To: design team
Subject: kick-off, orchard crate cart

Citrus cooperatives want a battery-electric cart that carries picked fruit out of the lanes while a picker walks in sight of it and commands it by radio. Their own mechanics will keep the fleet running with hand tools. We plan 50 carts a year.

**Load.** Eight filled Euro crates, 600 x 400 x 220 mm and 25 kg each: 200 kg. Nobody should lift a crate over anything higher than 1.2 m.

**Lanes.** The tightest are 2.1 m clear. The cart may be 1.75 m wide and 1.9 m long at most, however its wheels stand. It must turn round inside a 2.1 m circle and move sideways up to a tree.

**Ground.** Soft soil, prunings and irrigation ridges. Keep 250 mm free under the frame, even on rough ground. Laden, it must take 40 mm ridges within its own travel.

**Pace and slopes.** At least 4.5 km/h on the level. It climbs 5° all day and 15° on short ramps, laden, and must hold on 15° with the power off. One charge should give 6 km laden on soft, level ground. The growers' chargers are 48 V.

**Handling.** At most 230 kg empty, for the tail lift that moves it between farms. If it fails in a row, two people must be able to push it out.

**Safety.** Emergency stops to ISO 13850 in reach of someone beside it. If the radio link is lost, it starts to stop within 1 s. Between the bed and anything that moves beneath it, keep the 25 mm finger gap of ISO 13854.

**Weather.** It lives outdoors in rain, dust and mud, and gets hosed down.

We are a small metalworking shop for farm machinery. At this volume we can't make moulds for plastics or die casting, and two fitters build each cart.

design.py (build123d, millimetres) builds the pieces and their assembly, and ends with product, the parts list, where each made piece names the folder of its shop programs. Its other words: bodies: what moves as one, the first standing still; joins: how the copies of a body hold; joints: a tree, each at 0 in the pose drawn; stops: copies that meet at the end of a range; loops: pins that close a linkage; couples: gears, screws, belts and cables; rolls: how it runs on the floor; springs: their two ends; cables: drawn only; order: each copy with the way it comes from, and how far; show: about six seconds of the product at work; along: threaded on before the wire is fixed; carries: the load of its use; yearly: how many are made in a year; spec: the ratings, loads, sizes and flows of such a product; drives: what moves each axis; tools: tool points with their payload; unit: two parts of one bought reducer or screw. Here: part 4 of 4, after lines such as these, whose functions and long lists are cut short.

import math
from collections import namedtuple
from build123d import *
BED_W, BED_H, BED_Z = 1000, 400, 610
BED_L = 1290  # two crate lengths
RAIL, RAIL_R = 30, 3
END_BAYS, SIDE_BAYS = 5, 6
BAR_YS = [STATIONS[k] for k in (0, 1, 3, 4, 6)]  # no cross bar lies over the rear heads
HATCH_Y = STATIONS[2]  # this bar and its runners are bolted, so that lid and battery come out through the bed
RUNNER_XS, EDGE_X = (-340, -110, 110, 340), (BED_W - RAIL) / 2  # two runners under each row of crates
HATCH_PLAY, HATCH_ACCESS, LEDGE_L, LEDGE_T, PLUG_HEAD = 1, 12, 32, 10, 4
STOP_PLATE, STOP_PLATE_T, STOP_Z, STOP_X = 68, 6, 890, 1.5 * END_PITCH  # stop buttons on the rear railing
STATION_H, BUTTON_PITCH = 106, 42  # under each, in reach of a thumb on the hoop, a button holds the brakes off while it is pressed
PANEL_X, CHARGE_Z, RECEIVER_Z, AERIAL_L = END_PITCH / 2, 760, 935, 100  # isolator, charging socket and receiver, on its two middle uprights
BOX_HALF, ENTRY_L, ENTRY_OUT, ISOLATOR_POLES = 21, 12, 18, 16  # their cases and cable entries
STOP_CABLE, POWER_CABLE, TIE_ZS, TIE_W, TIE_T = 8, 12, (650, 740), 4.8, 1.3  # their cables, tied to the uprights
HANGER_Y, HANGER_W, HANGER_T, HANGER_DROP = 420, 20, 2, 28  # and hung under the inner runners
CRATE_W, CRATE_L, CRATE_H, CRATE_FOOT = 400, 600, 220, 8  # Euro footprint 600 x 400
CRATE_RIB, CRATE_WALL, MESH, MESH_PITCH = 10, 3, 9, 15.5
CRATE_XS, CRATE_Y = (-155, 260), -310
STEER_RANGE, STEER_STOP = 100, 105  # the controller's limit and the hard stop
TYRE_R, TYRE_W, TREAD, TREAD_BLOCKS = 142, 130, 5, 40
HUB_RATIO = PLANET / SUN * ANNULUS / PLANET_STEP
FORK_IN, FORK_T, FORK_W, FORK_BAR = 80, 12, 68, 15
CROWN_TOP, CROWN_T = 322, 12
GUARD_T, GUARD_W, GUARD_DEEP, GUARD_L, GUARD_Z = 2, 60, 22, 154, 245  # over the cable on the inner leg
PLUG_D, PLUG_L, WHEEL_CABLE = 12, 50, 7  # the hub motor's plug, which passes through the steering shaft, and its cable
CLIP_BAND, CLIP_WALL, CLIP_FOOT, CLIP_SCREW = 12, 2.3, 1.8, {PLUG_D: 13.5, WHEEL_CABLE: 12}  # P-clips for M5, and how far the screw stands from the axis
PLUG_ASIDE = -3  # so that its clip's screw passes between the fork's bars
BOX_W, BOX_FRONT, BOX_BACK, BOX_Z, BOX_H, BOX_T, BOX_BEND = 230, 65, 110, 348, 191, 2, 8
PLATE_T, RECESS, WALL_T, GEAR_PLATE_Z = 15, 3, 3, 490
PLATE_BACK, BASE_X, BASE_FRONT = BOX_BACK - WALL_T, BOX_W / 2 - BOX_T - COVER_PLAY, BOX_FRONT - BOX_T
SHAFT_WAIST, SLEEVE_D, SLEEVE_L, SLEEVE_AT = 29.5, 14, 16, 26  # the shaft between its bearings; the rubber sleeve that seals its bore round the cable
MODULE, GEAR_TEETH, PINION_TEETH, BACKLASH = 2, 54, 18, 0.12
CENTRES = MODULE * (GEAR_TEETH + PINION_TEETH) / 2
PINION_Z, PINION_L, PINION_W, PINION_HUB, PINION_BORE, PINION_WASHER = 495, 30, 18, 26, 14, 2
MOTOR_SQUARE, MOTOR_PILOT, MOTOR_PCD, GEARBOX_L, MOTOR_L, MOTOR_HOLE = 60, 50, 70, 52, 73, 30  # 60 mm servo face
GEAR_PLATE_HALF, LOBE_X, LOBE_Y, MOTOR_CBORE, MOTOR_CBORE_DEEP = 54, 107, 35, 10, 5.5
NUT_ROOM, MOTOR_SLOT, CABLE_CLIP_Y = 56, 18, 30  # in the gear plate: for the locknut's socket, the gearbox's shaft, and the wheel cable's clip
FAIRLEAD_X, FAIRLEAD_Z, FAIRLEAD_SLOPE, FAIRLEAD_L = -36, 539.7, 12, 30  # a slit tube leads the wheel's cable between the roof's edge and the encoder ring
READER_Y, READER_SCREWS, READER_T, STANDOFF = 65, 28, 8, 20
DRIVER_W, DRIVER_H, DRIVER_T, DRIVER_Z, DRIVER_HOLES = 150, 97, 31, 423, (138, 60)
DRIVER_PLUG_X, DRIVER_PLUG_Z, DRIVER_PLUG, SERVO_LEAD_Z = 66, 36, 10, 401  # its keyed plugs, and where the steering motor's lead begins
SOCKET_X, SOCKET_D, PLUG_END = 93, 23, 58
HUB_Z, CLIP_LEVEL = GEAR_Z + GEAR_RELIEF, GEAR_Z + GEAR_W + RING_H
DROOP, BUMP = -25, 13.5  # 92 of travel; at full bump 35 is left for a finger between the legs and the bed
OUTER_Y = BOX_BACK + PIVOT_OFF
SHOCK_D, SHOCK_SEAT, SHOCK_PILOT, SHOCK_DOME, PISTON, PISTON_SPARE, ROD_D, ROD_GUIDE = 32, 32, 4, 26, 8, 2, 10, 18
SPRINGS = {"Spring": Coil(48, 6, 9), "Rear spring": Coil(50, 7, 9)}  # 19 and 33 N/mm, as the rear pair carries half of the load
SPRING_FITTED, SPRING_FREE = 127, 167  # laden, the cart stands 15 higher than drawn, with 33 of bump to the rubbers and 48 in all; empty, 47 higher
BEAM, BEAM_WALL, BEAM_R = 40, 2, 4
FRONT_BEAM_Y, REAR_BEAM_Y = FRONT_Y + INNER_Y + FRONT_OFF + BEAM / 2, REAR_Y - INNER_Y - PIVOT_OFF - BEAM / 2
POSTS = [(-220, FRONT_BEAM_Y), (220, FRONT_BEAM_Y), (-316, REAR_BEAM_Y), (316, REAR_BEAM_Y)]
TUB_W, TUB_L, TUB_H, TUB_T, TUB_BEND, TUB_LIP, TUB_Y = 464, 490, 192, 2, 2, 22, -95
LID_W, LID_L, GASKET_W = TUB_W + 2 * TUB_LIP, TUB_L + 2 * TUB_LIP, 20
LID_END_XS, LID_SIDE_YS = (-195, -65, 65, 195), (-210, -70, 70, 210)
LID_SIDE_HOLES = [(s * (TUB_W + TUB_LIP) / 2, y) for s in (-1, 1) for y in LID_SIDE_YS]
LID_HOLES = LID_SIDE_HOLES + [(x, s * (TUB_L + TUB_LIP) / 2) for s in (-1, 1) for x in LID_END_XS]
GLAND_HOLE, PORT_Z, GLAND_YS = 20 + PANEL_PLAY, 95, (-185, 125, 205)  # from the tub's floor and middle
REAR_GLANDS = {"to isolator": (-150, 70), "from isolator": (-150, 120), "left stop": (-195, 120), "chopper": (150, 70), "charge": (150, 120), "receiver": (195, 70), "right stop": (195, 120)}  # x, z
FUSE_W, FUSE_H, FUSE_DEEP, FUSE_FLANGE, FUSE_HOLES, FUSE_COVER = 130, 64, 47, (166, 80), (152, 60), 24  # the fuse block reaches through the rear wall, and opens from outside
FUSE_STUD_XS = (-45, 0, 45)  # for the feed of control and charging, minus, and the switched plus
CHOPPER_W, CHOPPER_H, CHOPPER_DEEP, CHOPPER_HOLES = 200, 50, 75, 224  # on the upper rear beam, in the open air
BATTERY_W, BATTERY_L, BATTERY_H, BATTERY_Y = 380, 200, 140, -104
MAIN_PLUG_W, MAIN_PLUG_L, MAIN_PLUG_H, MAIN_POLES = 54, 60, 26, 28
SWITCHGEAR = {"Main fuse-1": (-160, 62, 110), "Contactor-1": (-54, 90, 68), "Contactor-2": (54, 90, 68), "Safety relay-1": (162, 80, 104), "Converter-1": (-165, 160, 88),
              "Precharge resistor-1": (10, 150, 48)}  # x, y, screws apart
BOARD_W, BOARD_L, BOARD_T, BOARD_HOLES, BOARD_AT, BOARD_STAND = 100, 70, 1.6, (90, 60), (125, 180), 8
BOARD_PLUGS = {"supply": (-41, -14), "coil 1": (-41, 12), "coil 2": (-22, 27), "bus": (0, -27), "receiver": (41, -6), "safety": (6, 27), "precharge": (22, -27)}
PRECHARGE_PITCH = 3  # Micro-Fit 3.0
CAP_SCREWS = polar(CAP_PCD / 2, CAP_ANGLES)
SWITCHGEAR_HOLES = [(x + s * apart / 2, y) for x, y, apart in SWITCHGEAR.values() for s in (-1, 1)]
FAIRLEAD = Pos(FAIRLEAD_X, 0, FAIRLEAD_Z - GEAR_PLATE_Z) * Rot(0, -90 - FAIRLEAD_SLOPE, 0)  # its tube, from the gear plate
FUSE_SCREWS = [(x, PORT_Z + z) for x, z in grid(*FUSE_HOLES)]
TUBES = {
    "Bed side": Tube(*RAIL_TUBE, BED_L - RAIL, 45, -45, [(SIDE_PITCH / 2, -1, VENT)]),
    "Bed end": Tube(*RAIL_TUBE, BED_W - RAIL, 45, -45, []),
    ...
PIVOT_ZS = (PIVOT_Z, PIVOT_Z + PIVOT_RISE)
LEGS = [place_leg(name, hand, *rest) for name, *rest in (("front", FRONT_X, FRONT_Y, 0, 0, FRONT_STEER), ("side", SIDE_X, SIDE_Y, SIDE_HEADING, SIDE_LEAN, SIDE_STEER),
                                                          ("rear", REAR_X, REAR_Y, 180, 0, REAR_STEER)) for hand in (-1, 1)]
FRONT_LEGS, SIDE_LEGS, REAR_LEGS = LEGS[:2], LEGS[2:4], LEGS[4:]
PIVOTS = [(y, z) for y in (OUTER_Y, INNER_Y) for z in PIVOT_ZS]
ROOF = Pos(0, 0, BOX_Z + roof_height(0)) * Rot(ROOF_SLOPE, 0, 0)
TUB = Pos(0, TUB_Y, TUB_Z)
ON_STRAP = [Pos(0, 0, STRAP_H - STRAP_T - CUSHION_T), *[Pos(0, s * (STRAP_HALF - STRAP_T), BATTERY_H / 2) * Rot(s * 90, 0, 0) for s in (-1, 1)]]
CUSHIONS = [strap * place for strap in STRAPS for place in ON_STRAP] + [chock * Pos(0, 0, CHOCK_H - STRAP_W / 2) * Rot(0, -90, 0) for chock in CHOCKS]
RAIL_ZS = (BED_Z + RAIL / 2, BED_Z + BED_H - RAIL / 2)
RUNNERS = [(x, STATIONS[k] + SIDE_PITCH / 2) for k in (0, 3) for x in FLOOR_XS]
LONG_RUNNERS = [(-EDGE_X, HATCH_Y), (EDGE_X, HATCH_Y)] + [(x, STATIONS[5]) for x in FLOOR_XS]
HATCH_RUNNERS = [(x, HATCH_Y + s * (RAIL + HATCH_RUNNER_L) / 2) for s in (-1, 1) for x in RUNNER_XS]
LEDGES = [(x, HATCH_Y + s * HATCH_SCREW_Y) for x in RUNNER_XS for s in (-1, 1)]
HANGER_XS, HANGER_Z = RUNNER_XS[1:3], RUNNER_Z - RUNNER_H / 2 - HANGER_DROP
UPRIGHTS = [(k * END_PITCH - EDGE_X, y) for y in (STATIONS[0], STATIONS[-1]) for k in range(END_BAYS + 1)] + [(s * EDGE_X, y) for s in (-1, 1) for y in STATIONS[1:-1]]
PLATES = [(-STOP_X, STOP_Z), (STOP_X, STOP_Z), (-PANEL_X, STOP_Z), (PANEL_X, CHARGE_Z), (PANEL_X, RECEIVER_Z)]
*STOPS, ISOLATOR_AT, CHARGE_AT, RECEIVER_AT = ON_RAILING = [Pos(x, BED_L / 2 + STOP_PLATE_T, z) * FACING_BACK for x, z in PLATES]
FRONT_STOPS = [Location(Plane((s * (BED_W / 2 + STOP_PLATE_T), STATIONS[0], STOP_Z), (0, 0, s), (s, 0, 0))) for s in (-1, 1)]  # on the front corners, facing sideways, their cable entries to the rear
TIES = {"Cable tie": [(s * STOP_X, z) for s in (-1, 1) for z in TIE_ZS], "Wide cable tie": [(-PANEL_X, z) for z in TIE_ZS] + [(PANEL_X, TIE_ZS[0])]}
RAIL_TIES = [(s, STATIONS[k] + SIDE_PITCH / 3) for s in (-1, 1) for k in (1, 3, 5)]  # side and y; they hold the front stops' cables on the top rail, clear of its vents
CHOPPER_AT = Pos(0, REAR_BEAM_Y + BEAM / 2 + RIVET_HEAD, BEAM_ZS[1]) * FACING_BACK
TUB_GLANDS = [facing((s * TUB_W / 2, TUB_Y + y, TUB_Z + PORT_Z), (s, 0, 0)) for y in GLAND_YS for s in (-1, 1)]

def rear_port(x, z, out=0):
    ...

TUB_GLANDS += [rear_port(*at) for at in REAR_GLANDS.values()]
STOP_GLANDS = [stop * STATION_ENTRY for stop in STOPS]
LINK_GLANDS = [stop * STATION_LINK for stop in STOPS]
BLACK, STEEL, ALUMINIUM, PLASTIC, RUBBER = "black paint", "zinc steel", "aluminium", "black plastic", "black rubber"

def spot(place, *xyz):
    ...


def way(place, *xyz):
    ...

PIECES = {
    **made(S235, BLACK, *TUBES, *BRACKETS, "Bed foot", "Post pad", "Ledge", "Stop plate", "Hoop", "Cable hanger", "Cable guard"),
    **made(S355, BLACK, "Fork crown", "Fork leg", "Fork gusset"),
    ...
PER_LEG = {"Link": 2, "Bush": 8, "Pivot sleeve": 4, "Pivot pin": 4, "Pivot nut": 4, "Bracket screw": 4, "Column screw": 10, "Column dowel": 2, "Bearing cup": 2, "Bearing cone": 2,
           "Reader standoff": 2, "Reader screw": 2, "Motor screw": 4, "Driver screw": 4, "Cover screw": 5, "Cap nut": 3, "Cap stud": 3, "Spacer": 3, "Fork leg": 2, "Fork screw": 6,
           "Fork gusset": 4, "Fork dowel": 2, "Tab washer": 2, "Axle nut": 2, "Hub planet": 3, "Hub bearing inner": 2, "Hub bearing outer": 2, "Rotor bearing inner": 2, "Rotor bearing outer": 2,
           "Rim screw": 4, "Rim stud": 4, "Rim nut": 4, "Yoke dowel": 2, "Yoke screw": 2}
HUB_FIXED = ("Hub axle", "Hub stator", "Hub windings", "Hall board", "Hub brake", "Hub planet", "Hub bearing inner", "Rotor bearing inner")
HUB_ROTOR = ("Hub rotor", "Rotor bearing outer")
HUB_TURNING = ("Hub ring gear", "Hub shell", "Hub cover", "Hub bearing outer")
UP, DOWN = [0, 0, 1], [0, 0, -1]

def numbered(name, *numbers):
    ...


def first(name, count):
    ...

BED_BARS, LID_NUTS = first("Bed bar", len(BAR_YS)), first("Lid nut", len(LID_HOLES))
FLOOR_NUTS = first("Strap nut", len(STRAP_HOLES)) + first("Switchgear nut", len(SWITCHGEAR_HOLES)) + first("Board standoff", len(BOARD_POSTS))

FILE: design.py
FUSE_NUTS, FUSE_FIXINGS = (first(name, len(SWITCHGEAR_HOLES) + len(FUSE_SCREWS))[-len(FUSE_SCREWS):] for name in ("Switchgear nut", "Switchgear screw"))
RAIL_TIE_NAMES = first("Cable tie", len(TIES["Cable tie"]) + len(RAIL_TIES))[-len(RAIL_TIES):]
LID_SPACERS = first("Spacer", len(LEGS) * len(CAP_SCREWS) + len(LID_HOLES))[-len(LID_HOLES):]
FLOOR = {f"{name}-{k}": (x, y, *((length, RAIL) if "bar" in name else (RAIL, length))) for name, places in (
    ("Bed bar", [(0, y) for y in BAR_YS]), ("Hatch bar", [(0, HATCH_Y)]), ("Runner", RUNNERS), ("Long runner", LONG_RUNNERS), ("Hatch runner", HATCH_RUNNERS))
    for length in [TUBES[name].length] for k, (x, y) in enumerate(places, 1)}  # the tubes of the bed's floor: middle, and size in x and y


def floor_at(x, y, width=0, length=0):
    """The tubes of the bed's floor that a rectangle meets."""
    return [name for name, (tx, ty, w, l) in FLOOR.items() if abs(tx - x) <= (w + width) / 2 and abs(ty - y) <= (l + length) / 2]


def rear_upright(x):
    return f"Upright-{min(range(len(UPRIGHTS)), key=lambda k: math.dist(UPRIGHTS[k], (x, BED_L / 2))) + 1}"


def own(leg, *names):
    """A leg's copies of pieces; (name, 1, 2) takes only its first and second."""
    found = []
    for name, *which in ((n,) if isinstance(n, str) else n for n in names):
        count, legs = PER_LEG.get(name, 1), [other for other in LEGS if name not in SPRINGS or other.spring == name]
        found += numbered(name, *[legs.index(leg) * count + n for n in which or range(1, count + 1)])
    return found


def leg_bodies(leg):
    return {f"{leg.name} {body}": own(leg, *names) for body, names in {
        "lower link": [("Link", 1), ("Bush", 1, 2, 3, 4)],
        "upper link": [("Link", 2), ("Bush", 5, 6, 7, 8)],
        "damper": ["Damper body", "Preload ring", leg.spring],
        "damper rod": ["Damper rod", "Bump rubber"],
        "head": ["Base plate", "Column", "Gear plate", "Column screw", "Column dowel", "Head bracket", "Bracket screw", ("Pivot sleeve", 1, 2), ("Pivot pin", 1, 2), ("Pivot nut", 1, 2),
                 "Shaft seal", "Bearing cup", "Encoder reader", "Reader standoff", "Reader screw", "Steering gearbox", "Steering motor", "Motor screw", "Cable clip", "Cable clip screw",
                 "Back panel", "Servo driver", "Driver screw", "Socket", "Socket nut", "Leg plug", "Cover", "Roof", "Cap stud", "Cover tape", "Name plate", "Cover screw", "Cap gasket",
                 "Spacer", "Cap", "Cap nut", "Pinion yoke", "Yoke dowel", "Yoke screw", "Yoke bearing outer", "Fairlead", "Fairlead screw"],
        "pinion": ["Gearbox output", "Pinion key", "Pinion", "Yoke bearing inner", "Pinion washer", "Pinion screw"],
        "fork": ["Steering shaft", "Bearing cone", "Locknut", "Gear key", "Steering gear", "Stop pin", "Circlip", "Encoder ring", "Fork crown", "Fork leg", "Fork gusset", "Fork screw", "Fork dowel",
                 "Cable guard", "Wheel plug", "Plug clip", "Plug clip screw", "Guard nut", "Cable sleeve", "Cable guide", "Tab washer", "Axle nut", *HUB_FIXED],
        "wheel": [*HUB_TURNING, "Inner rim", "Outer rim", "Rim stud", "Rim nut", "Rim screw", "Tyre", "Inner tube"],
        "rotor": HUB_ROTOR}.items()}


def leg_joints(leg):
    n, across, up, axle = leg.name, way(leg.frame, -1, 0, 0), way(leg.frame, 0, 0, 1), way(leg.hub, 0, 0, leg.hand)
    outer_low, outer_high, inner_low, inner_high = (spot(leg.frame, 0, y, z) for y, z in PIVOTS)
    hinge = lambda name, on, moves, at, axis, **more: {"name": f"{n} {name}", "type": "hinge", "on": on if on == "chassis" else f"{n} {on}", "moves": f"{n} {moves}", "at": at, "axis": axis, **more}
    return [
        hinge("suspension", "chassis", "lower link", inner_low, across, range=[DROOP, BUMP], holds_by="load"),  # the wheel's load works against the spring
        hinge("head pivot", "lower link", "head", outer_low, across),
        hinge("upper pivot", "chassis", "upper link", inner_high, across),
        hinge("damper eye", "chassis", "damper", inner_high, across),
        {"name": f"{n} damper stroke", "type": "slide", "on": f"{n} damper", "moves": f"{n} damper rod", "at": outer_low, "axis": way(leg.shock, 0, 0, 1)},
        hinge("steering", "head", "fork", spot(leg.frame, 0, 0, CROWN_TOP), up, range=[-STEER_RANGE - leg.steer, STEER_RANGE - leg.steer]),
        hinge("pinion", "head", "pinion", spot(leg.pinion, 0, 0, PINION_Z), up),
        hinge("wheel", "fork", "wheel", spot(leg.hub, 0, 0, 0), axle),
        hinge("rotor", "fork", "rotor", spot(leg.hub, 0, 0, 0), axle)]


def leg_joins(leg):
    pressed = {"Cap stud": "Roof", "Bearing cup": "Column", "Column dowel": "Column", "Yoke dowel": "Gear plate", "Fork dowel": "Steering shaft", "Rim stud": "Inner rim", "Spacer": "Cap gasket"}
    pairs = [(("Bush", k), ("Link", (k + 3) // 4), "press") for k in range(1, 9)] + [((name, k + 1), seat, "press") for name, seat in pressed.items() for k in range(PER_LEG[name])] + [
        ("Shaft seal", "Base plate", "press"), ("Cable sleeve", "Steering shaft", "press"), ("Cable guide", "Steering shaft", "press"), ("Stop pin", "Steering gear", "press"),
        ("Yoke bearing inner", "Pinion", "press"), ("Encoder ring", "Steering gear", "glue"), ("Roof", "Cover", "weld"), ("Name plate", "Cover", "glue"), ("Cover tape", "Cover", "glue"),
        (("Fork leg", 1), "Fork crown", "weld"), (("Fork leg", 2), "Fork crown", "weld"),  # in a jig, round a dummy axle
        *[(("Fork gusset", k), on, "weld") for k in range(1, 5) for on in ("Fork crown", ("Fork leg", (k + 1) // 2))],
        ("Cable guard", ("Fork leg", 1), "weld"), ("Guard nut", "Cable guard", "press"), ("Plug clip", "Wheel plug", "clamp"),
        ("Tyre", "Inner rim", "press"), ("Tyre", "Outer rim", "press")]  # it is the tube's air that drives the beads onto their seats
    return [[*own(leg, a, b), how] for a, b, how in pairs]


def frame_joins():
    welds = []
    for level, side_beam in enumerate(("Lower side beam", "Upper side beam")):
        for hand in (1, 2):
            side, brace, front, rear = f"{side_beam}-{hand}", f"Brace-{2 * level + hand}", f"Front beam-{level + 1}", f"Rear beam-{level + 1}"
            welds += [(side, front), (side, rear), (brace, side), (brace, rear), (f"Front bracket-{hand}", front), (f"End bracket-{hand}", rear), (f"Side bracket-{hand}", brace)]
    for k, (x, y) in enumerate(POSTS, 1):
        welds += [(f"Post-{k}", "Front beam-2" if y < 0 else "Rear beam-2"), (f"Post pad-{k}", f"Post-{k}"), (f"Bed foot-{k}", *floor_at(x, y))]
    welds += [(side, end) for side in first("Bed side", 2) for end in first("Bed end", 2)]
    welds += [(name, bar) for name, place in FLOOR.items() if "bar" not in name for bar in floor_at(*place) if "bar" in bar]
    welds += [(f"Ledge-{k}", bar) for k, p in enumerate(LEDGES, 1) for bar in floor_at(*p, RAIL, LEDGE_L) if bar in BED_BARS]
    welds += [(f"Cable hanger-{k}", *floor_at(x, HANGER_Y)) for k, x in enumerate(HANGER_XS, 1)]
    for k, (x, y) in enumerate(UPRIGHTS, 1):
        welds += [(f"Upright-{k}", *floor_at(x, y))]
        welds += [(f"Upright-{k}", f"{rail}-{1 + (at > 0)}") for rail, at, edge in (("Bed end", y, BED_L / 2), ("Bed side", x, BED_W / 2)) if abs(at) > edge - RAIL]
    welds += list(zip(numbered("Stop plate", len(PLATES) + 1, len(PLATES) + 2), numbered("Upright", 1, END_BAYS + 1)))  # the front corners
    welds += [(f"Stop plate-{k}", rear_upright(x)) for k, (x, z) in enumerate(PLATES, 1)] + [("Hoop-1", rear_upright(s * EDGE_X)) for s in (-1, 1)]
    welds += [(name, "Tray-1") for name in ("Front wall-1", "Rear wall-1", *first("Battery chock", 2))]
    presses = [(f"Tube plug-{k}", f"Rear beam-{(k + 1) // 2}") for k in range(1, 5)]
    presses += [(f"Bar plug-{2 * k + n}", bar) for k, bar in enumerate([*BED_BARS, "Hatch bar-1"]) for n in (1, 2)] + [("Battery plug-1", "Battery-1")]
    presses += list(zip(LID_NUTS, len(LID_SIDE_HOLES) * ["Tray-1"] + len(LID_END_XS) * ["Front wall-1"] + len(LID_END_XS) * ["Rear wall-1"]))
    presses += [(nut, "Tray-1") for nut in FLOOR_NUTS] + [(nut, "Rear wall-1") for nut in FUSE_NUTS]  # clinched, and each gets a bead of sealant, which isn't drawn
    glued = list(zip(first("Battery pad", len(CUSHIONS)), numbered("Battery strap", 1, 1, 1, 2, 2, 2) + first("Battery chock", 2)))
    glued += [("Gasket-1", "Lid-1")]  # it comes away with the lid, its spacers in it, so that nothing can drop into the tub
    presses += [(spacer, "Gasket-1") for spacer in LID_SPACERS]
    riveted = zip(first("Rivet nut", 6), numbered("Upper side beam", 1, 1, 2, 2) + numbered("Rear beam", 2, 2))  # set with a puller; the bulge behind the wall isn't drawn
    return [*[[a, b, how] for pairs, how in ((welds, "weld"), (presses, "press"), (glued, "glue"), (riveted, "crimp")) for a, b in pairs],
            ["Fuse cover-1", "Fuse block-1", "snap"],
            *[[f"{name}-{k}", rear_upright(x), "tie"] for name, places in TIES.items() for k, (x, z) in enumerate(places, 1)],
            *[[tie, f"Bed side-{1 + (s > 0)}", "tie"] for tie, (s, _) in zip(RAIL_TIE_NAMES, RAIL_TIES)],
            *[[f"Crate-{k}", tube, "rests"] for k, x in enumerate(CRATE_XS, 1) for tube in floor_at(x, CRATE_Y, CRATE_W - 3 * CRATE_RIB, CRATE_L - 3 * CRATE_RIB)],
            *[[f"Crate-{k + 2}", f"Crate-{k}", "rests"] for k in (1, 2)]]


def put(names, direction=None, travel=0):
    return {"put": names, "from": direction, "travel": travel} if direction else {"put": names}


def built(name, steps, direction=None, travel=0):
    """A group that is built aside and then put in."""
    return [{"group": name, "steps": steps}, put([f"@{name}"], direction, travel)]


def leg_order(leg):
    n, frame = leg.name, leg.frame
    up, down, back, front, pin, nut = (way(frame, *v) for v in ((0, 0, 1), (0, 0, -1), (0, 1, 0), (0, -1, 0), (leg.hand, 0, 0), (-leg.hand, 0, 0)))
    out, inward, top, roof = way(leg.hub, 0, 0, 1), way(leg.hub, 0, 0, -1), way(leg.shock, 0, 0, 1), way(frame * ROOF, 0, 0, 1)
    step = lambda names, direction=None, travel=0: put(own(leg, *names) if isinstance(names, list) else own(leg, names), direction, travel)
    left, right = way(frame, -1, 0, 0), way(frame, 1, 0, 0)
    link = lambda k: [step(("Link", k)), step(("Bush", 4 * k - 3, 4 * k - 2), left, 15), step(("Bush", 4 * k - 1, 4 * k), right, 15)]
    gear_motor = [step(["Steering gearbox", "Steering motor", "Gearbox output"]), step("Pinion key", way(leg.pinion, 1, 0, 0), 10)]
    lifted = {name: [100 * v for v in up] for name in own(leg, "Pinion yoke", "Pinion", "Yoke bearing inner", "Yoke bearing outer")}
    steps = [
        # The cups are pressed home first, and the cones are laid in. Each pair goes in as one step here
        step("Column"), step(("Column dowel", 1), down, 15), step(("Column dowel", 2), up, 15),
        step([("Bearing cup", 1), ("Bearing cone", 1)], down, 25), step([("Bearing cup", 2), ("Bearing cone", 2)], up, 25),
        step("Base plate", down, 20), step(("Column screw", *range(1, 7)), down, 30), step("Shaft seal", down, 15),
        *built(f"{n} gear plate", [step("Gear plate"), step("Yoke dowel", up, 15)], up, 20), step(("Column screw", *range(7, 11)), up, 40),
        *built(f"{n} shaft", [step("Steering shaft"), step("Fork dowel", down, 15)], down, 200), step("Locknut", up, 50),
        {"group": f"{n} drive", "steps": gear_motor}, {"put": [f"@{n} drive"], "path": [[RECESS * v for v in down], [80 * v for v in right]]}, step("Motor screw", up, 25),
        *built(f"{n} pinion", [step("Pinion"), step(["Yoke bearing inner", "Yoke bearing outer"], up, 15)], up, 40), step("Pinion yoke", up, 40),
        # The gearbox centres itself on the yoke's bearing, and its four screws are tightened now, before the gear covers two of them.
        # Pinion and yoke are lifted while the gear goes on; the dowels bring the yoke back to its place
        step("Gear key", up, 25), {"group": f"{n} gear", "steps": [step("Steering gear"), step("Stop pin", down, 15), step("Encoder ring", up, 10)]},
        {"put": [f"@{n} gear"], "path": [[40 * v for v in up], [180 * v for v in left]], "aside": lifted}, step("Circlip", up, 10),
        step("Pinion washer", up, 10), step("Pinion screw", up, 25), step("Yoke screw", up, 45),
        step(["Cable clip", "Fairlead"], left, 40), step(["Cable clip screw", "Fairlead screw"], left, 20),
        step("Reader standoff", up, 30), step("Encoder reader", up, 15), step("Reader screw", up, 20),
        *built(f"{n} panel", [step("Back panel"), step("Servo driver", front, 10), step("Driver screw", back, 10), step("Socket", back, 20), step("Socket nut", front, 20)], back, 50),
        step("Head bracket", back, 10), step("Bracket screw", back, 50),
        # The wheel's cable goes down the bare bore, plug first. Its slit bush and sleeve then close round it, and the crown shuts it in the flange's slot
        step("Cable guide", up, 10), step("Cable sleeve", down, 45),
        *built(f"{n} fork", [step("Fork crown"), step("Fork leg", down, 15), step("Fork gusset", down, 15),
                             *built(f"{n} guard", [step("Cable guard"), step("Guard nut", inward, 10)], inward, 10)], down, 15),
        step("Fork screw", down, 30), *built(f"{n} clip", [step("Wheel plug"), step("Plug clip", up, 30)], down, 120), step("Plug clip screw", out, 40),
        *built(f"{n} wheel", [step([*HUB_FIXED, *HUB_TURNING, *HUB_ROTOR]),
                              *built(f"{n} tyre", [step("Inner rim"), step("Rim stud", inward, 15), step(["Tyre", "Inner tube"], out, 180), step("Outer rim", out, 90),
                                                   step("Rim nut", out, 45)], out, 200), step("Rim screw", out, 100)], down, 170),
        step(("Tab washer", 1), inward, 40), step(("Tab washer", 2), out, 25), step(("Axle nut", 1), inward, 35), step(("Axle nut", 2), out, 20),
        *built(f"{n} cover", [step("Cover"), *built(f"{n} roof", [step("Roof"), step("Cap stud", way(frame * ROOF, 0, 0, -1), 15)], up, 15), step("Cover tape", back, 15),
                              step("Name plate", front, 10)], front, 190),
        step(("Cover screw", 1), front, 15), step(("Cover screw", 2, 3), left, 15), step(("Cover screw", 4, 5), right, 15),
        step("Cap gasket", roof, 15), step("Spacer", roof, 15), step("Cap", roof, 15), step("Cap nut", roof, 20),
        *built(f"{n} linkage", [*link(1), *built(f"{n} shock", [step(["Damper body", "Damper rod", "Bump rubber"]), step(leg.spring, top, 180), step("Preload ring", top, 50)], top, 60),
                                step(("Pivot sleeve", 1, 3), pin, 100), *built(f"{n} upper link", link(2), up, 60), step(("Pivot sleeve", 2, 4), pin, 100)], back, 40),
        step(("Pivot pin", 1, 2), pin, 125), step(("Pivot nut", 1, 2), nut, 25)]
    return [*built(f"{n} leg", steps, front, 60), step(("Pivot pin", 3, 4), pin, 125), step(("Pivot nut", 3, 4), nut, 25), step("Leg plug", back, 15)]


def frame_order():
    order = []
    for level, side_beam in enumerate(("Lower side beam", "Upper side beam")):
        order += [put([f"Front beam-{level + 1}", f"Rear beam-{level + 1}"], UP, 60 * level) if level else put(["Front beam-1", "Rear beam-1"]), put(first(side_beam, 2), UP, 60),
                  put(numbered("Brace", 2 * level + 1, 2 * level + 2), UP, 60)]
        if not level:
            order += [put([f"{name}-{k}"], way(leg.mount, 0, -1, 0), 20) for name, legs in (("Front bracket", FRONT_LEGS), ("Side bracket", SIDE_LEGS), ("End bracket", REAR_LEGS))
                      for k, leg in enumerate(legs, 1)]
    return order + [put(first("Post", 4), UP, 20), put(first("Post pad", 4), UP, 20), put(first("Rivet nut", 4), UP, 20), put(numbered("Rivet nut", 5, 6), [0, 1, 0], 20),
                    put(numbered("Tube plug", 1, 3), [-1, 0, 0], 20), put(numbered("Tube plug", 2, 4), [1, 0, 0], 20)]


def tub_order():
    rear, inside, count, sides, ends = [0, 1, 0], [0, -1, 0], len(SWITCHGEAR_HOLES), len(LID_SIDE_HOLES), len(LID_END_XS)
    steps = [
        put(["Tray-1"]), put(LID_NUTS[:sides] + FLOOR_NUTS, DOWN, 200), *built("front wall", [put(["Front wall-1"]), put(LID_NUTS[sides:-ends], DOWN, 200)], inside, 30),
        *built("rear wall", [put(["Rear wall-1"]), put(LID_NUTS[-ends:], DOWN, 200), put(FUSE_NUTS, inside, 10)], rear, 30), put(first("Battery chock", 2), UP, 200),
        put(["Battery pad-7"], [1, 0, 0], 20), put(["Battery pad-8"], [-1, 0, 0], 20),
        put(list(SWITCHGEAR), UP, 200), put(first("Switchgear screw", count), UP, 200), put(["Controller board-1"], UP, 200), put(first("Board screw", 4), UP, 200),
        put(["Fuse block-1"], rear, 60), put(FUSE_FIXINGS, rear, 15), put(["Fuse cover-1"], rear, 15), put(["Breather-1"], inside, 15), put(["Breather nut-1"], rear, 15)]
    order = [*built("tub", steps, UP, 260), put(first("Tub screw", 4), UP, 25), put(["Brake chopper-1"], rear, 10), put(first("Chopper screw", 2), rear, 25)]
    for k, place in enumerate(TUB_GLANDS, 1):
        order += [put([f"Gland-{k}"], way(place, 0, 0, 1), 12), put([f"Gland nut-{k}"], way(place, 0, 0, -1), 10)]
    return order


def bed_order():
    rear, plugs = [0, 1, 0], first("Bar plug", 2 * len(BAR_YS))
    steps = [put(BED_BARS), put(first("Runner", len(RUNNERS)) + first("Long runner", len(LONG_RUNNERS)), UP, 20), put(first("Bed foot", 4) + first("Cable hanger", 2), DOWN, 15),
             put(first("Ledge", len(LEDGES)), UP, 30), put(first("Upright", len(UPRIGHTS)), UP, 10), put(first("Bed end", 2), UP, 10), put(first("Bed side", 2), UP, 40),
             put([f"Stop plate-{len(PLATES) + 1}"], [-1, 0, 0], 10), put([f"Stop plate-{len(PLATES) + 2}"], [1, 0, 0], 10),
             put([*first("Stop plate", len(PLATES)), "Hoop-1"], rear, 10), put(plugs[::2], [-1, 0, 0], 20), put(plugs[1::2], [1, 0, 0], 20)]
    return [*built("bed", steps, UP, 30), put(first("Bed screw", 8), UP, 40), put(first("Stop base", 2), rear, 10), put(first("Stop screw", 4), rear, 35),
            put(numbered("Gland", len(TUB_GLANDS) + 3, len(TUB_GLANDS) + 4), UP, 12),
            put(numbered("Gland", len(TUB_GLANDS) + 1, len(TUB_GLANDS) + 2), DOWN, 12), *[put([f"Stop lid-{k}", f"Stop button-{k}", f"Release button-{k}"], rear, 25) for k in (1, 2)],
            put(["Isolator-1", "Isolator knob-1"], rear, 10), put(["Charging socket-1", "Receiver-1"], rear, 10), put(first("Box screw", 6), rear, 15), put(["Charging cap-1"], rear, 15),
            put(["Aerial-1"], UP, 15),
            *[step for k, s in ((1, -1), (2, 1)) for step in (put([f"Front stop-{k}", f"Front stop button-{k}"], [s, 0, 0], 10), put(numbered("Box screw", 2 * k + 5, 2 * k + 6), [s, 0, 0], 15))],
            {"put": [tie for name, places in TIES.items() for tie in first(name, len(places))] + RAIL_TIE_NAMES, "in_place": "tied"}]


LID_TILT, LID_PULL = 16, 240  # the lid is tipped about its rear edge and drawn out through the hatch


def hatch_order():
    """The battery goes in last, through the bed, as it does when it is changed."""
    order = [put(["Battery-1"], UP, 700)]
    for k in (1, 2):
        pads = [put([f"Battery pad-{3 * k - 2 + n}"], way(place, 0, 0, 1) if n else DOWN, 20) for n, place in enumerate(ON_STRAP)]
        order += built(f"strap {k}", [put([f"Battery strap-{k}"]), *pads], UP, 700)
    lid = [{"group": "lid", "steps": [put(["Lid-1"]), put(["Gasket-1"], DOWN, 10), put(LID_SPACERS, DOWN, 10)]},
           {"put": ["@lid"], "turn": {"at": spot(TUB, 0, LID_L / 2, TUB_H), "axis": [-1, 0, 0], "angle": LID_TILT}, "path": [spot(Rot(-LID_TILT, 0, 0), 0, -LID_PULL, 0), [0, 0, BED_H]]}]
    plugs = first("Bar plug", 2 * len(BAR_YS) + 2)
    hatch = [put(["Hatch bar-1"]), put(first("Hatch runner", len(HATCH_RUNNERS)), UP, 20), put([plugs[-2]], [-1, 0, 0], 20), put([plugs[-1]], [1, 0, 0], 20)]
    return order + [put(first("Strap screw", 4), UP, 200), put(["Battery plug-1"], [0, 1, 0], MAIN_PLUG_L / 2 + 5), *lid, put(first("Lid screw", len(LID_HOLES)), UP, 15),
                    *built("hatch", hatch, UP, BED_H), put(first("Hatch screw", len(LEDGES)), UP, 45), put(first("Crate", 2), UP, 400), put(numbered("Crate", 3, 4), UP, 200)]


def cable(d, *points, finish=RUBBER):
    """Points are (body, place, position, direction)."""
    return {"d": d, "finish": finish, "through": [[body, spot(place, *at), way(place, *toward)] for body, place, at, toward in points]}


REAR, FORE, RIGHT, LEFT = (0, 1, 0), (0, -1, 0), (1, 0, 0), (-1, 0, 0)
LEG_CABLE_SAGS = {"front": ((352, -400, 398), (0.1, 1, 0.1)), "side": ((395, 28, 392), (-1, 0.3, 0.1)), "rear": ((338, 225, 398), (0, -1, 0.1))}  # lowest point and heading, right side


def leg_cables(leg):
    fork, head = (f"{leg.name} fork", leg.fork), (f"{leg.name} head", leg.frame)
    on_head = lambda *points: [(*head, at, toward) for at, toward in points]
    plug_x, clip_x = GUARD_T + CLIP_WALL + PLUG_D / 2 - GUARD_DEEP - FORK_IN - FORK_T, -GEAR_PLATE_HALF - CLIP_WALL - WHEEL_CABLE / 2
    level, bend, over = CROWN_TOP + WHEEL_CABLE / 2, 3 * WHEEL_CABLE + 1, CLIP_LEVEL + 13
    driver_y, driver_top, plug_z = PLATE_BACK - DRIVER_T / 2, DRIVER_Z + DRIVER_H / 2 + DRIVER_PLUG, DRIVER_Z + DRIVER_PLUG_Z
    face, reader_z, x = PLATE_BACK - DRIVER_T - DRIVER_PLUG, GEAR_PLATE_Z + PLATE_T + STANDOFF + READER_T / 2, leg.hand * SOCKET_X
    gland, (sag, heading) = TUB_GLANDS[LEGS.index(leg)], LEG_CABLE_SAGS[leg.name.split()[0]]
    return [
        cable(POWER_CABLE, (*head, (x, BOX_BACK + PLUG_END, DRIVER_Z), REAR), ("chassis", Pos(), (leg.hand * sag[0], *sag[1:]), (leg.hand * heading[0], *heading[1:])),
              ("chassis", gland, (0, 0, 30), DOWN), ("chassis", gland, (0, 0, -8), DOWN)),
        cable(WHEEL_CABLE, (*fork, (5 - FORK_IN, 0, TYRE_R + 8.5), UP), (*fork, (5 - FORK_IN, 0, TYRE_R + 14), UP), (*fork, (plug_x, PLUG_ASIDE, GUARD_Z - PLUG_L / 2), UP)),
        # over the crown, out of the tread's reach; up the shaft; through the fairlead; and round a hanging loop to its clip
        cable(WHEEL_CABLE, (*fork, (plug_x, PLUG_ASIDE, GUARD_Z + PLUG_L / 2), UP), (*fork, (plug_x, 0, level - bend), UP), (*fork, (plug_x + bend, 0, level), RIGHT),
              (*fork, (-bend, 0, level), RIGHT), (*fork, (0, 0, level + bend), UP), (*fork, (0, 0, CROWN_TOP + SLEEVE_AT + SLEEVE_L), UP),
              *on_head(((0, 0, GEAR_PLATE_Z), UP), ((2.5, 0, over - bend), UP), ((2.5 - bend, 0, over), LEFT)),
              *[(head[0], leg.frame * Pos(0, 0, GEAR_PLATE_Z) * FAIRLEAD, (0, 0, along), UP) for along in (0, FAIRLEAD_L)],
              *on_head(((-91, -8, over - 45), (0, -0.3, -1)), ((-89, -30, 406), DOWN), ((-77, 0, 373), (0.4, 1, 0)), ((-65, CABLE_CLIP_Y, 406), UP), ((clip_x, CABLE_CLIP_Y, GEAR_PLATE_Z), UP),
                       ((clip_x, CABLE_CLIP_Y, GEAR_PLATE_Z + PLATE_T), UP), ((-63, 61, over - 10), REAR), ((-DRIVER_PLUG_X, driver_y, over - 40), DOWN),
                       ((-DRIVER_PLUG_X, driver_y, driver_top), DOWN))),
        cable(4, *on_head(((18, READER_Y - 7, reader_z), RIGHT), ((75, 70, reader_z), (1, 0.5, 0)), ((102, driver_y - 3, plug_z + 20), DOWN), ((DRIVER_W / 2 + DRIVER_PLUG, driver_y, plug_z), LEFT))),
        cable(7, *on_head(((CENTRES, MOTOR_SQUARE / 2 + 5, SERVO_LEAD_Z), UP), ((80, 34.5, 445), (0.3, 0, 1)), ((91, 49, GEAR_PLATE_Z), (0, 0.25, 1)), ((79, 72, 516), (-0.6, 1, 0)),
                          ((DRIVER_PLUG_X, driver_y, GEAR_PLATE_Z), DOWN), ((DRIVER_PLUG_X, driver_y, driver_top), DOWN))),
        cable(7, *on_head(((x, BOX_BACK - 16, DRIVER_Z), FORE), ((x, face, DRIVER_Z), FORE),
                          ((leg.hand * (SOCKET_X + DRIVER_PLUG_X) / 2, face - bend, (DRIVER_Z + plug_z) / 2), (leg.hand * (DRIVER_PLUG_X - SOCKET_X), 0, DRIVER_PLUG_Z)),
                          ((leg.hand * DRIVER_PLUG_X, face, plug_z), REAR)))]

def tub_cables():
    wire = lambda d, *points, finish=RUBBER: cable(d, *[("chassis", TUB, at, toward) for at, toward in points], finish=finish)
    on = lambda name, x, y, z: (SWITCHGEAR[name][0] + x, SWITCHGEAR[name][1] + y, TUB_T + z)
    plug = lambda name, pin=0: (BOARD_AT[0] + BOARD_PLUGS[name][0] + pin, BOARD_AT[1] + BOARD_PLUGS[name][1], BOARD_STAND + BOARD_T)
    pole = lambda x, z=0: (x, BATTERY_Y + MAIN_PLUG_L, TUB_T + BATTERY_H + MAIN_PLUG_H / 2 + z)
    port = lambda name, x=0: (REAR_GLANDS[name][0] + x, TUB_L / 2 - 8, REAR_GLANDS[name][1])
    block = lambda x, y, z: (x, TUB_L / 2 - FUSE_DEEP + y, PORT_Z + z)
    live, minus, plus = (block(x, -8, FUSE_H / 4) for x in FUSE_STUD_XS)
    red, side, under, top = "red rubber", FUSE_W / 2, -FUSE_H / 2, FUSE_H / 2
    lines = [
        wire(POWER_CABLE, (pole(-MAIN_POLES / 2), REAR), ((-62, 30, 146), (-1, 0.45, -0.35)), (on("Main fuse-1", 32, 0, 38), DOWN), finish=red),
        wire(POWER_CABLE, (on("Main fuse-1", -32, 0, 38), UP), ((-186, 108, 84), (0.25, 1, 0)), (port("to isolator"), REAR), finish=red),
        wire(POWER_CABLE, (port("from isolator"), FORE), ((-95, 132, 122), (0.65, -1, 0)), (on("Contactor-1", -14, 0, 70), DOWN), finish=red),
        wire(POWER_CABLE, (on("Contactor-1", 14, 0, 70), UP), ((0, 90, 112), RIGHT), (on("Contactor-2", -14, 0, 70), DOWN), finish=red),
        wire(POWER_CABLE, (on("Contactor-2", 14, 0, 70), UP), ((60, 132, 114), (-0.3, 1, 0)), (plus, REAR), finish=red),
        wire(POWER_CABLE, (pole(MAIN_POLES / 2), REAR), ((8, 85, 140), (0, 1, -0.3)), (minus, REAR)),
        wire(4, (pole(0, 6), REAR), ((-10, 170, 160), REAR), (block(-10, 15, top), DOWN)),
        wire(6, (on("Contactor-1", -14, 5, 66), REAR), ((-56, 145, 92), (0.2, 1, 0.7)), (live, REAR), finish=red),
        wire(5, (block(-45, 20, under), DOWN), ((-75, 200, 26), (-1, -0.6, 0)), (on("Converter-1", 37, 20, 16), LEFT)),
        wire(5, (on("Converter-1", 37, 5, 16), RIGHT), ((-20, 172, 44), (1, 0, 0.1)), ((60, 168, 46), RIGHT), (plug("supply"), DOWN)),
        wire(2.5, (block(45, 10, under), DOWN), ((62, 196, 44), (1, -0.6, 0)), ((130, 164, 40), (1, -0.7, 0)), (plug("precharge", -PRECHARGE_PITCH / 2), DOWN), finish=red),
        wire(2.5, (plug("precharge", PRECHARGE_PITCH / 2), UP), ((130, 135, 34), LEFT), ((42, 146, 36), LEFT), (on("Precharge resistor-1", 14, 0, 15), DOWN), finish=red),
        wire(2.5, (on("Precharge resistor-1", -14, 0, 15), UP), ((35, 140, 66), RIGHT), (on("Contactor-2", 14, 25, 66), FORE), (on("Contactor-2", 14, 5, 66), FORE), finish=red),
        wire(4, (plug("coil 1"), UP), ((60, 186, 34), LEFT), ((-36, 165, 30), (-1, -1, 0)), (on("Contactor-1", 0, 27, 28), FORE)),
        wire(4, (plug("coil 2"), UP), ((98, 180, 56), FORE), ((72, 148, 54), (-0.8, -1, 0)), (on("Contactor-2", 0, 27, 48), FORE)),
        wire(3, (on("Contactor-1", 27, 0, 30), RIGHT), (on("Contactor-2", -27, 0, 30), RIGHT)),
        wire(4, (on("Contactor-2", 27, 0, 30), RIGHT), (on("Safety relay-1", -45, 10, 30), RIGHT)),
        wire(6, (plug("safety"), UP), ((135, 175, 52), FORE), (on("Safety relay-1", -22, 22.5, 46), FORE)),
        wire(5, (plug("bus"), UP), ((112, 160, 76), (-1, 0.3, 0.4)), ((62, 172, 76), (-1, 0.6, 0)), (block(50, 0, -22), REAR)),
        wire(4, (port("receiver", -2), FORE), ((180, 194, 58), (-0.6, -1, -0.7)), (plug("receiver"), DOWN)),
        wire(4, (port("receiver", 2.5), FORE), ((198, 165, 62), (0, -1, -0.3)), (on("Safety relay-1", 33, 22.5, 46), FORE)),
        wire(3, (port("charge", 4), FORE), ((160, 135, 122), FORE), (on("Safety relay-1", 2, 12, 56), DOWN)),
        wire(3, (on("Safety relay-1", -30, 10, 56), UP), ((92, 130, 138), (-1, 0.9, 0.25)), ((42, 182, 152), (-0.7, 1, 0)), (block(25, 15, top), DOWN), finish=red),
        wire(5, (port("left stop"), FORE), ((-150, 160, 176), (1, -0.7, 0.2)), ((100, 90, 172), RIGHT), (on("Safety relay-1", -10, 0, 56), DOWN)),
        wire(5, (port("right stop"), FORE), ((186, 125, 116), FORE), (on("Safety relay-1", 15, 10, 56), DOWN)),
        wire(8, (port("charge", -2), FORE), ((118, 205, 119), LEFT), (block(side, 10, 22), LEFT)),
        wire(8, (port("chopper"), FORE), ((118, 205, 71), LEFT), (block(side, 10, -22), LEFT))]
    for s in (-1, 1):  # the legs' cores, stripped of their jackets
        x, beside, inward = s * (TUB_W / 2 - 8), s * (BATTERY_W / 2 + 8), (-s, 0, 0)
        lines += [
            wire(8, ((x, GLAND_YS[0], PORT_Z), inward), ((beside, GLAND_YS[0] + 28, PORT_Z), REAR), ((beside, -12, 125), (0, 1, 0.3)), ((s * 82, 185, 160), (-s, 0.9, 0)), (block(s * 50, 15, top), DOWN)),
            wire(8, ((x, GLAND_YS[1], PORT_Z), inward), ((s * 130, 150, 98), (-s, 0.3, 0)), ((s * 52, 160, 66), (-s, 0.5, 0)), (block(s * 25, 0, -20), REAR)),
            wire(8, ((x, GLAND_YS[2], PORT_Z), inward), (block(s * side, 15, 0), inward))]
    return lines


def rear_cables():
    """From the tub's rear wall, through the hangers, round the last bar and up the uprights."""
    at = lambda *points: [("chassis", Pos(), p, toward) for p, toward in points]
    entry = lambda place, x=0: ("chassis", place, (x, -BOX_HALF - ENTRY_L, ENTRY_OUT), REAR)
    turn, half = 3 * POWER_CABLE + 5, POWER_CABLE / 2

    def rising(name, d, hung, x, top):
        gland, y, z = rear_port(*REAR_GLANDS[name]), (BED_L + d) / 2, HANGER_Z + hung[1]
        return [("chassis", gland, (0, 0, -8), UP), ("chassis", gland, (0, 0, REAR_BEAM_Y + BEAM / 2 - TUB_Y - TUB_L / 2), UP),
                *at(((hung[0], HANGER_Y - HANGER_W, z), REAR), ((hung[0], HANGER_Y + HANGER_W, z), REAR), ((x, y - turn, BED_Z - turn), REAR), ((x, y, BED_Z), UP), ((x, y, top + TIE_W), UP))]

    left, right = HANGER_XS
    beside, chopper = PANEL_X + STOP_PLATE / 2 + STOP_CABLE, rear_port(*REAR_GLANDS["chopper"])
    lines = [cable(POWER_CABLE, *rising(name, POWER_CABLE, (left + s * (half + 1), half + 0.5), s * half - PANEL_X, TIE_ZS[1]), entry(ISOLATOR_AT, -s * ISOLATOR_POLES / 2))
             for name, s in (("to isolator", 1), ("from isolator", -1))]
    lines += [
        cable(POWER_CABLE, *rising("charge", POWER_CABLE, (right - half - 1, half + 0.5), PANEL_X - half, TIE_ZS[0]), entry(CHARGE_AT)),
        cable(STOP_CABLE, *rising("receiver", STOP_CABLE, (right + half, half), PANEL_X + half, TIE_ZS[0]),
              *at(*[((beside, BED_L / 2 + STOP_CABLE, CHARGE_Z + s * STOP_PLATE / 2), UP) for s in (-1, 1)]), entry(RECEIVER_AT)),
        cable(STOP_CABLE, ("chassis", chopper, (0, 0, -8), UP), ("chassis", chopper, (0, 0, 30), UP), *at(((122, 228, 414), (-0.7, 0.7, 0.3))),
              ("chassis", CHOPPER_AT, (12 - CHOPPER_W / 2, -CHOPPER_H / 2, 25), REAR))]
    bend, back, face = 3 * STOP_CABLE + 5, BED_L / 2 + STOP_PLATE_T + 14, (BED_W + STOP_CABLE) / 2
    high, out = STOP_Z + STATION_H / 2 + 30 + bend, face + 16
    for s, link, front in zip((-1, 1), LINK_GLANDS, FRONT_STOPS):  # from a rear stop round the bed's corner and along the top rail to the front one
        lines += [cable(STOP_CABLE, ("chassis", link, (0, 0, -8), UP), ("chassis", link, (0, 0, 30), UP),
                        *at(((s * (STOP_X + bend), back, high), (s, 0, 0)), ((s * (out - turn), back, high), (s, 0, 0)), ((s * out, back - turn, high), FORE),
                            ((s * face, RAIL_TIES[-1][1] + 10, RAIL_ZS[1]), FORE), ((s * face, RAIL_TIES[0][1] - 10, RAIL_ZS[1]), FORE)), entry(front))]
    for s, name, stop in zip((-1, 1), ("left stop", "right stop"), STOP_GLANDS):
        lines += [cable(STOP_CABLE, *rising(name, STOP_CABLE, (s * (right + half + 2), 3 * half), s * STOP_X, TIE_ZS[1]), ("chassis", stop, (0, 0, 30), DOWN), ("chassis", stop, (0, 0, -8), DOWN))]
    return lines


RUN = 900


def steered(angle):
    """All wheels stand at this angle from straight ahead."""
    return {f"{leg.name} steering": angle - leg.steer for leg in LEGS}


def bumped(pair):
    """One pair of wheels rides over a ridge."""
    return {f"{leg.name} suspension": BUMP if leg.name.split()[0] == pair else 0 for leg in LEGS}


product = {
    "name": "Orchard transport robot cart",
    "yearly": 50,
    "pieces": PIECES,
    "bodies": {"chassis": ["Front beam-1"], **{body: names for leg in LEGS for body, names in leg_bodies(leg).items()}},
    "joins": frame_joins() + [join for leg in LEGS for join in leg_joins(leg)],
    "joints": [joint for leg in LEGS for joint in leg_joints(leg)],
    "loops": [{"between": [f"{leg.name} {body}", f"{leg.name} head"], "at": spot(leg.frame, 0, OUTER_Y, z), "axis": way(leg.frame, -1, 0, 0)}
              for leg in LEGS for body, z in zip(("damper rod", "upper link"), PIVOT_ZS)],
    "stops": [{"joint": f"{leg.name} suspension", "at": end, "between": own(leg, piece, "Damper body")} for leg in LEGS for end, piece in ((DROOP, "Damper rod"), (BUMP, "Bump rubber"))],
    "couples": [couple for leg in LEGS for couple in (
        {"follows": f"{leg.name} pinion", "drive": f"{leg.name} steering", "ratio": -GEAR_TEETH / PINION_TEETH, "between": own(leg, "Pinion", "Steering gear")},
        {"follows": f"{leg.name} rotor", "drive": f"{leg.name} wheel", "ratio": -HUB_RATIO, "between": own(leg, "Hub rotor", "Hub shell"), "unit": True})],
    "springs": [{"copy": own(leg, leg.spring)[0], "from": [f"{leg.name} damper rod", spot(leg.shock, 0, 0, SHOCK_SEAT)], "to": [f"{leg.name} damper", spot(leg.shock, 0, 0, SHOCK_SEAT + SPRING_FITTED)]}
                for leg in LEGS],
    "drives": [drive for leg in LEGS for drive in (
        {"joint": f"{leg.name} steering", "by": own(leg, "Steering gearbox", "Gearbox output"), "rated": 60, "peak": 120, "speed": 150},
        {"joint": f"{leg.name} wheel", "by": own(leg, "Hub stator", "Hub rotor"), "rated": 20, "peak": 45, "speed": 600, "brake": True})],
    "tools": [{"on": "Bed bar-3", "at": [0, 0, BED_Z + RAIL], "payload_kg": 200}],
    "carries": [{"on": floor_at(0, 0, 2 * CRATE_W, 2 * CRATE_L), "newtons": 2000}],
    "rolls": {"along": [0, -1, 0], "wheels": [[f"{leg.name} wheel", *own(leg, "Tyre")] for leg in SIDE_LEGS]},
    # 48 V: battery, its plug, main fuse (200 A), isolator (250 A), two contactors in series (200 A), fuse block, and back from its minus bar; 35 mm2. The frame carries no current.
    #   The six legs take 84 A at their rating and 186 A at peak; the battery gives 100 A, and 200 A for 10 s. The board reads its current and charge on the CAN bus,
    #   holds the mean under 100 A, and sends the charge to the operator's transmitter.
    # 48 V, 35 A a leg (14 A, 31 A peak): fuse block, leg cable (2 x 4 mm2 and 6 signal cores), plug and socket (50 A), servo driver.
    # 48 V, 30 A: fuse block, brake chopper. It lies on the drivers' side of the contactors, and from 57 V burns what a full or open battery can't take downhill.
    # 48 V, 30 A and 5 A, fed from the first contactor's live stud: the charging socket; and the converter, and through the board's relay and the precharge resistor the drivers.
    #   These nine fuses lie under the fuse block's outside cover.
    # 24 V, 5 A: converter, controller board, safety relay, receiver and the drivers' logic (0.1 A each).
    # Stop: each of the safety relay's two channels runs through a contact of all four stop buttons, of both release buttons and of the receiver, and through a bridge in the
    #   charging cap. The receiver's contacts open on the transmitter's own stop button, or after 0.5 s without its signal, whatever the board does. A charger's plug has no
    #   bridges, so the cart can't drive on its lead. The relay trips on a short between the channels, and sets again only when both contactors' mirror contacts have closed;
    #   the board then waits for the transmitter's start key. One output feeds the coils (0.3 A each) and the precharge relay, each switched by the board, and stays in the
    #   tub; the other feeds the drivers' brake outputs (0.4 A each). Any stop drops both contactors and sets all six brakes.
    # Release: for pushing, either release button feeds 24 V (2.4 A) through the third contacts of all four stop buttons, the fuse block's terminals and the sixth signal core to the
    #   drivers' release inputs, straight to the brakes. Nothing holds a brake off once the thumb lets go. With the battery flat, a charger or spare pack in the socket feeds it.
    # 5 V, 0.5 A and 3.3 V, 0.1 A: on the board, for the receiver's isolated serial port, the microcontroller and the CAN bus, which runs in the leg cables and the battery's plug.
    # Driver channel 1: steering motor (5 A, 11 A peak) and its encoder by the motor's lead; the absolute ring's read head by its own cable.
    # Driver channel 2: hub motor (9 A, 20 A peak), Hall board and brake by the wheel plug and a torsion-rated cable through the hollow shaft. From its sleeve to its clip
    #   0.57 m hangs free, so that full lock twists it by 175 degrees a metre.
    "cables": [line for leg in LEGS for line in leg_cables(leg)] + tub_cables() + rear_cables(),
    "order": frame_order() + [step for leg in LEGS for step in leg_order(leg)] + tub_order() + bed_order() + hatch_order(),
    "show": [{"move": steered(0), "seconds": 1}, {"move": {"roll": RUN, **{f"{leg.name} wheel": math.degrees(RUN / TYRE_R) for leg in FRONT_LEGS + REAR_LEGS}}, "seconds": 2},
             *[{"move": bumped(pair), "seconds": 0.3} for pair in ("front", "side", "rear", None)], {"move": steered(90), "seconds": 1},
             {"move": {f"{leg.name} steering": 0 for leg in LEGS}, "seconds": 1}],
    "spec": {"grams": 182000, "volts": 48},
}
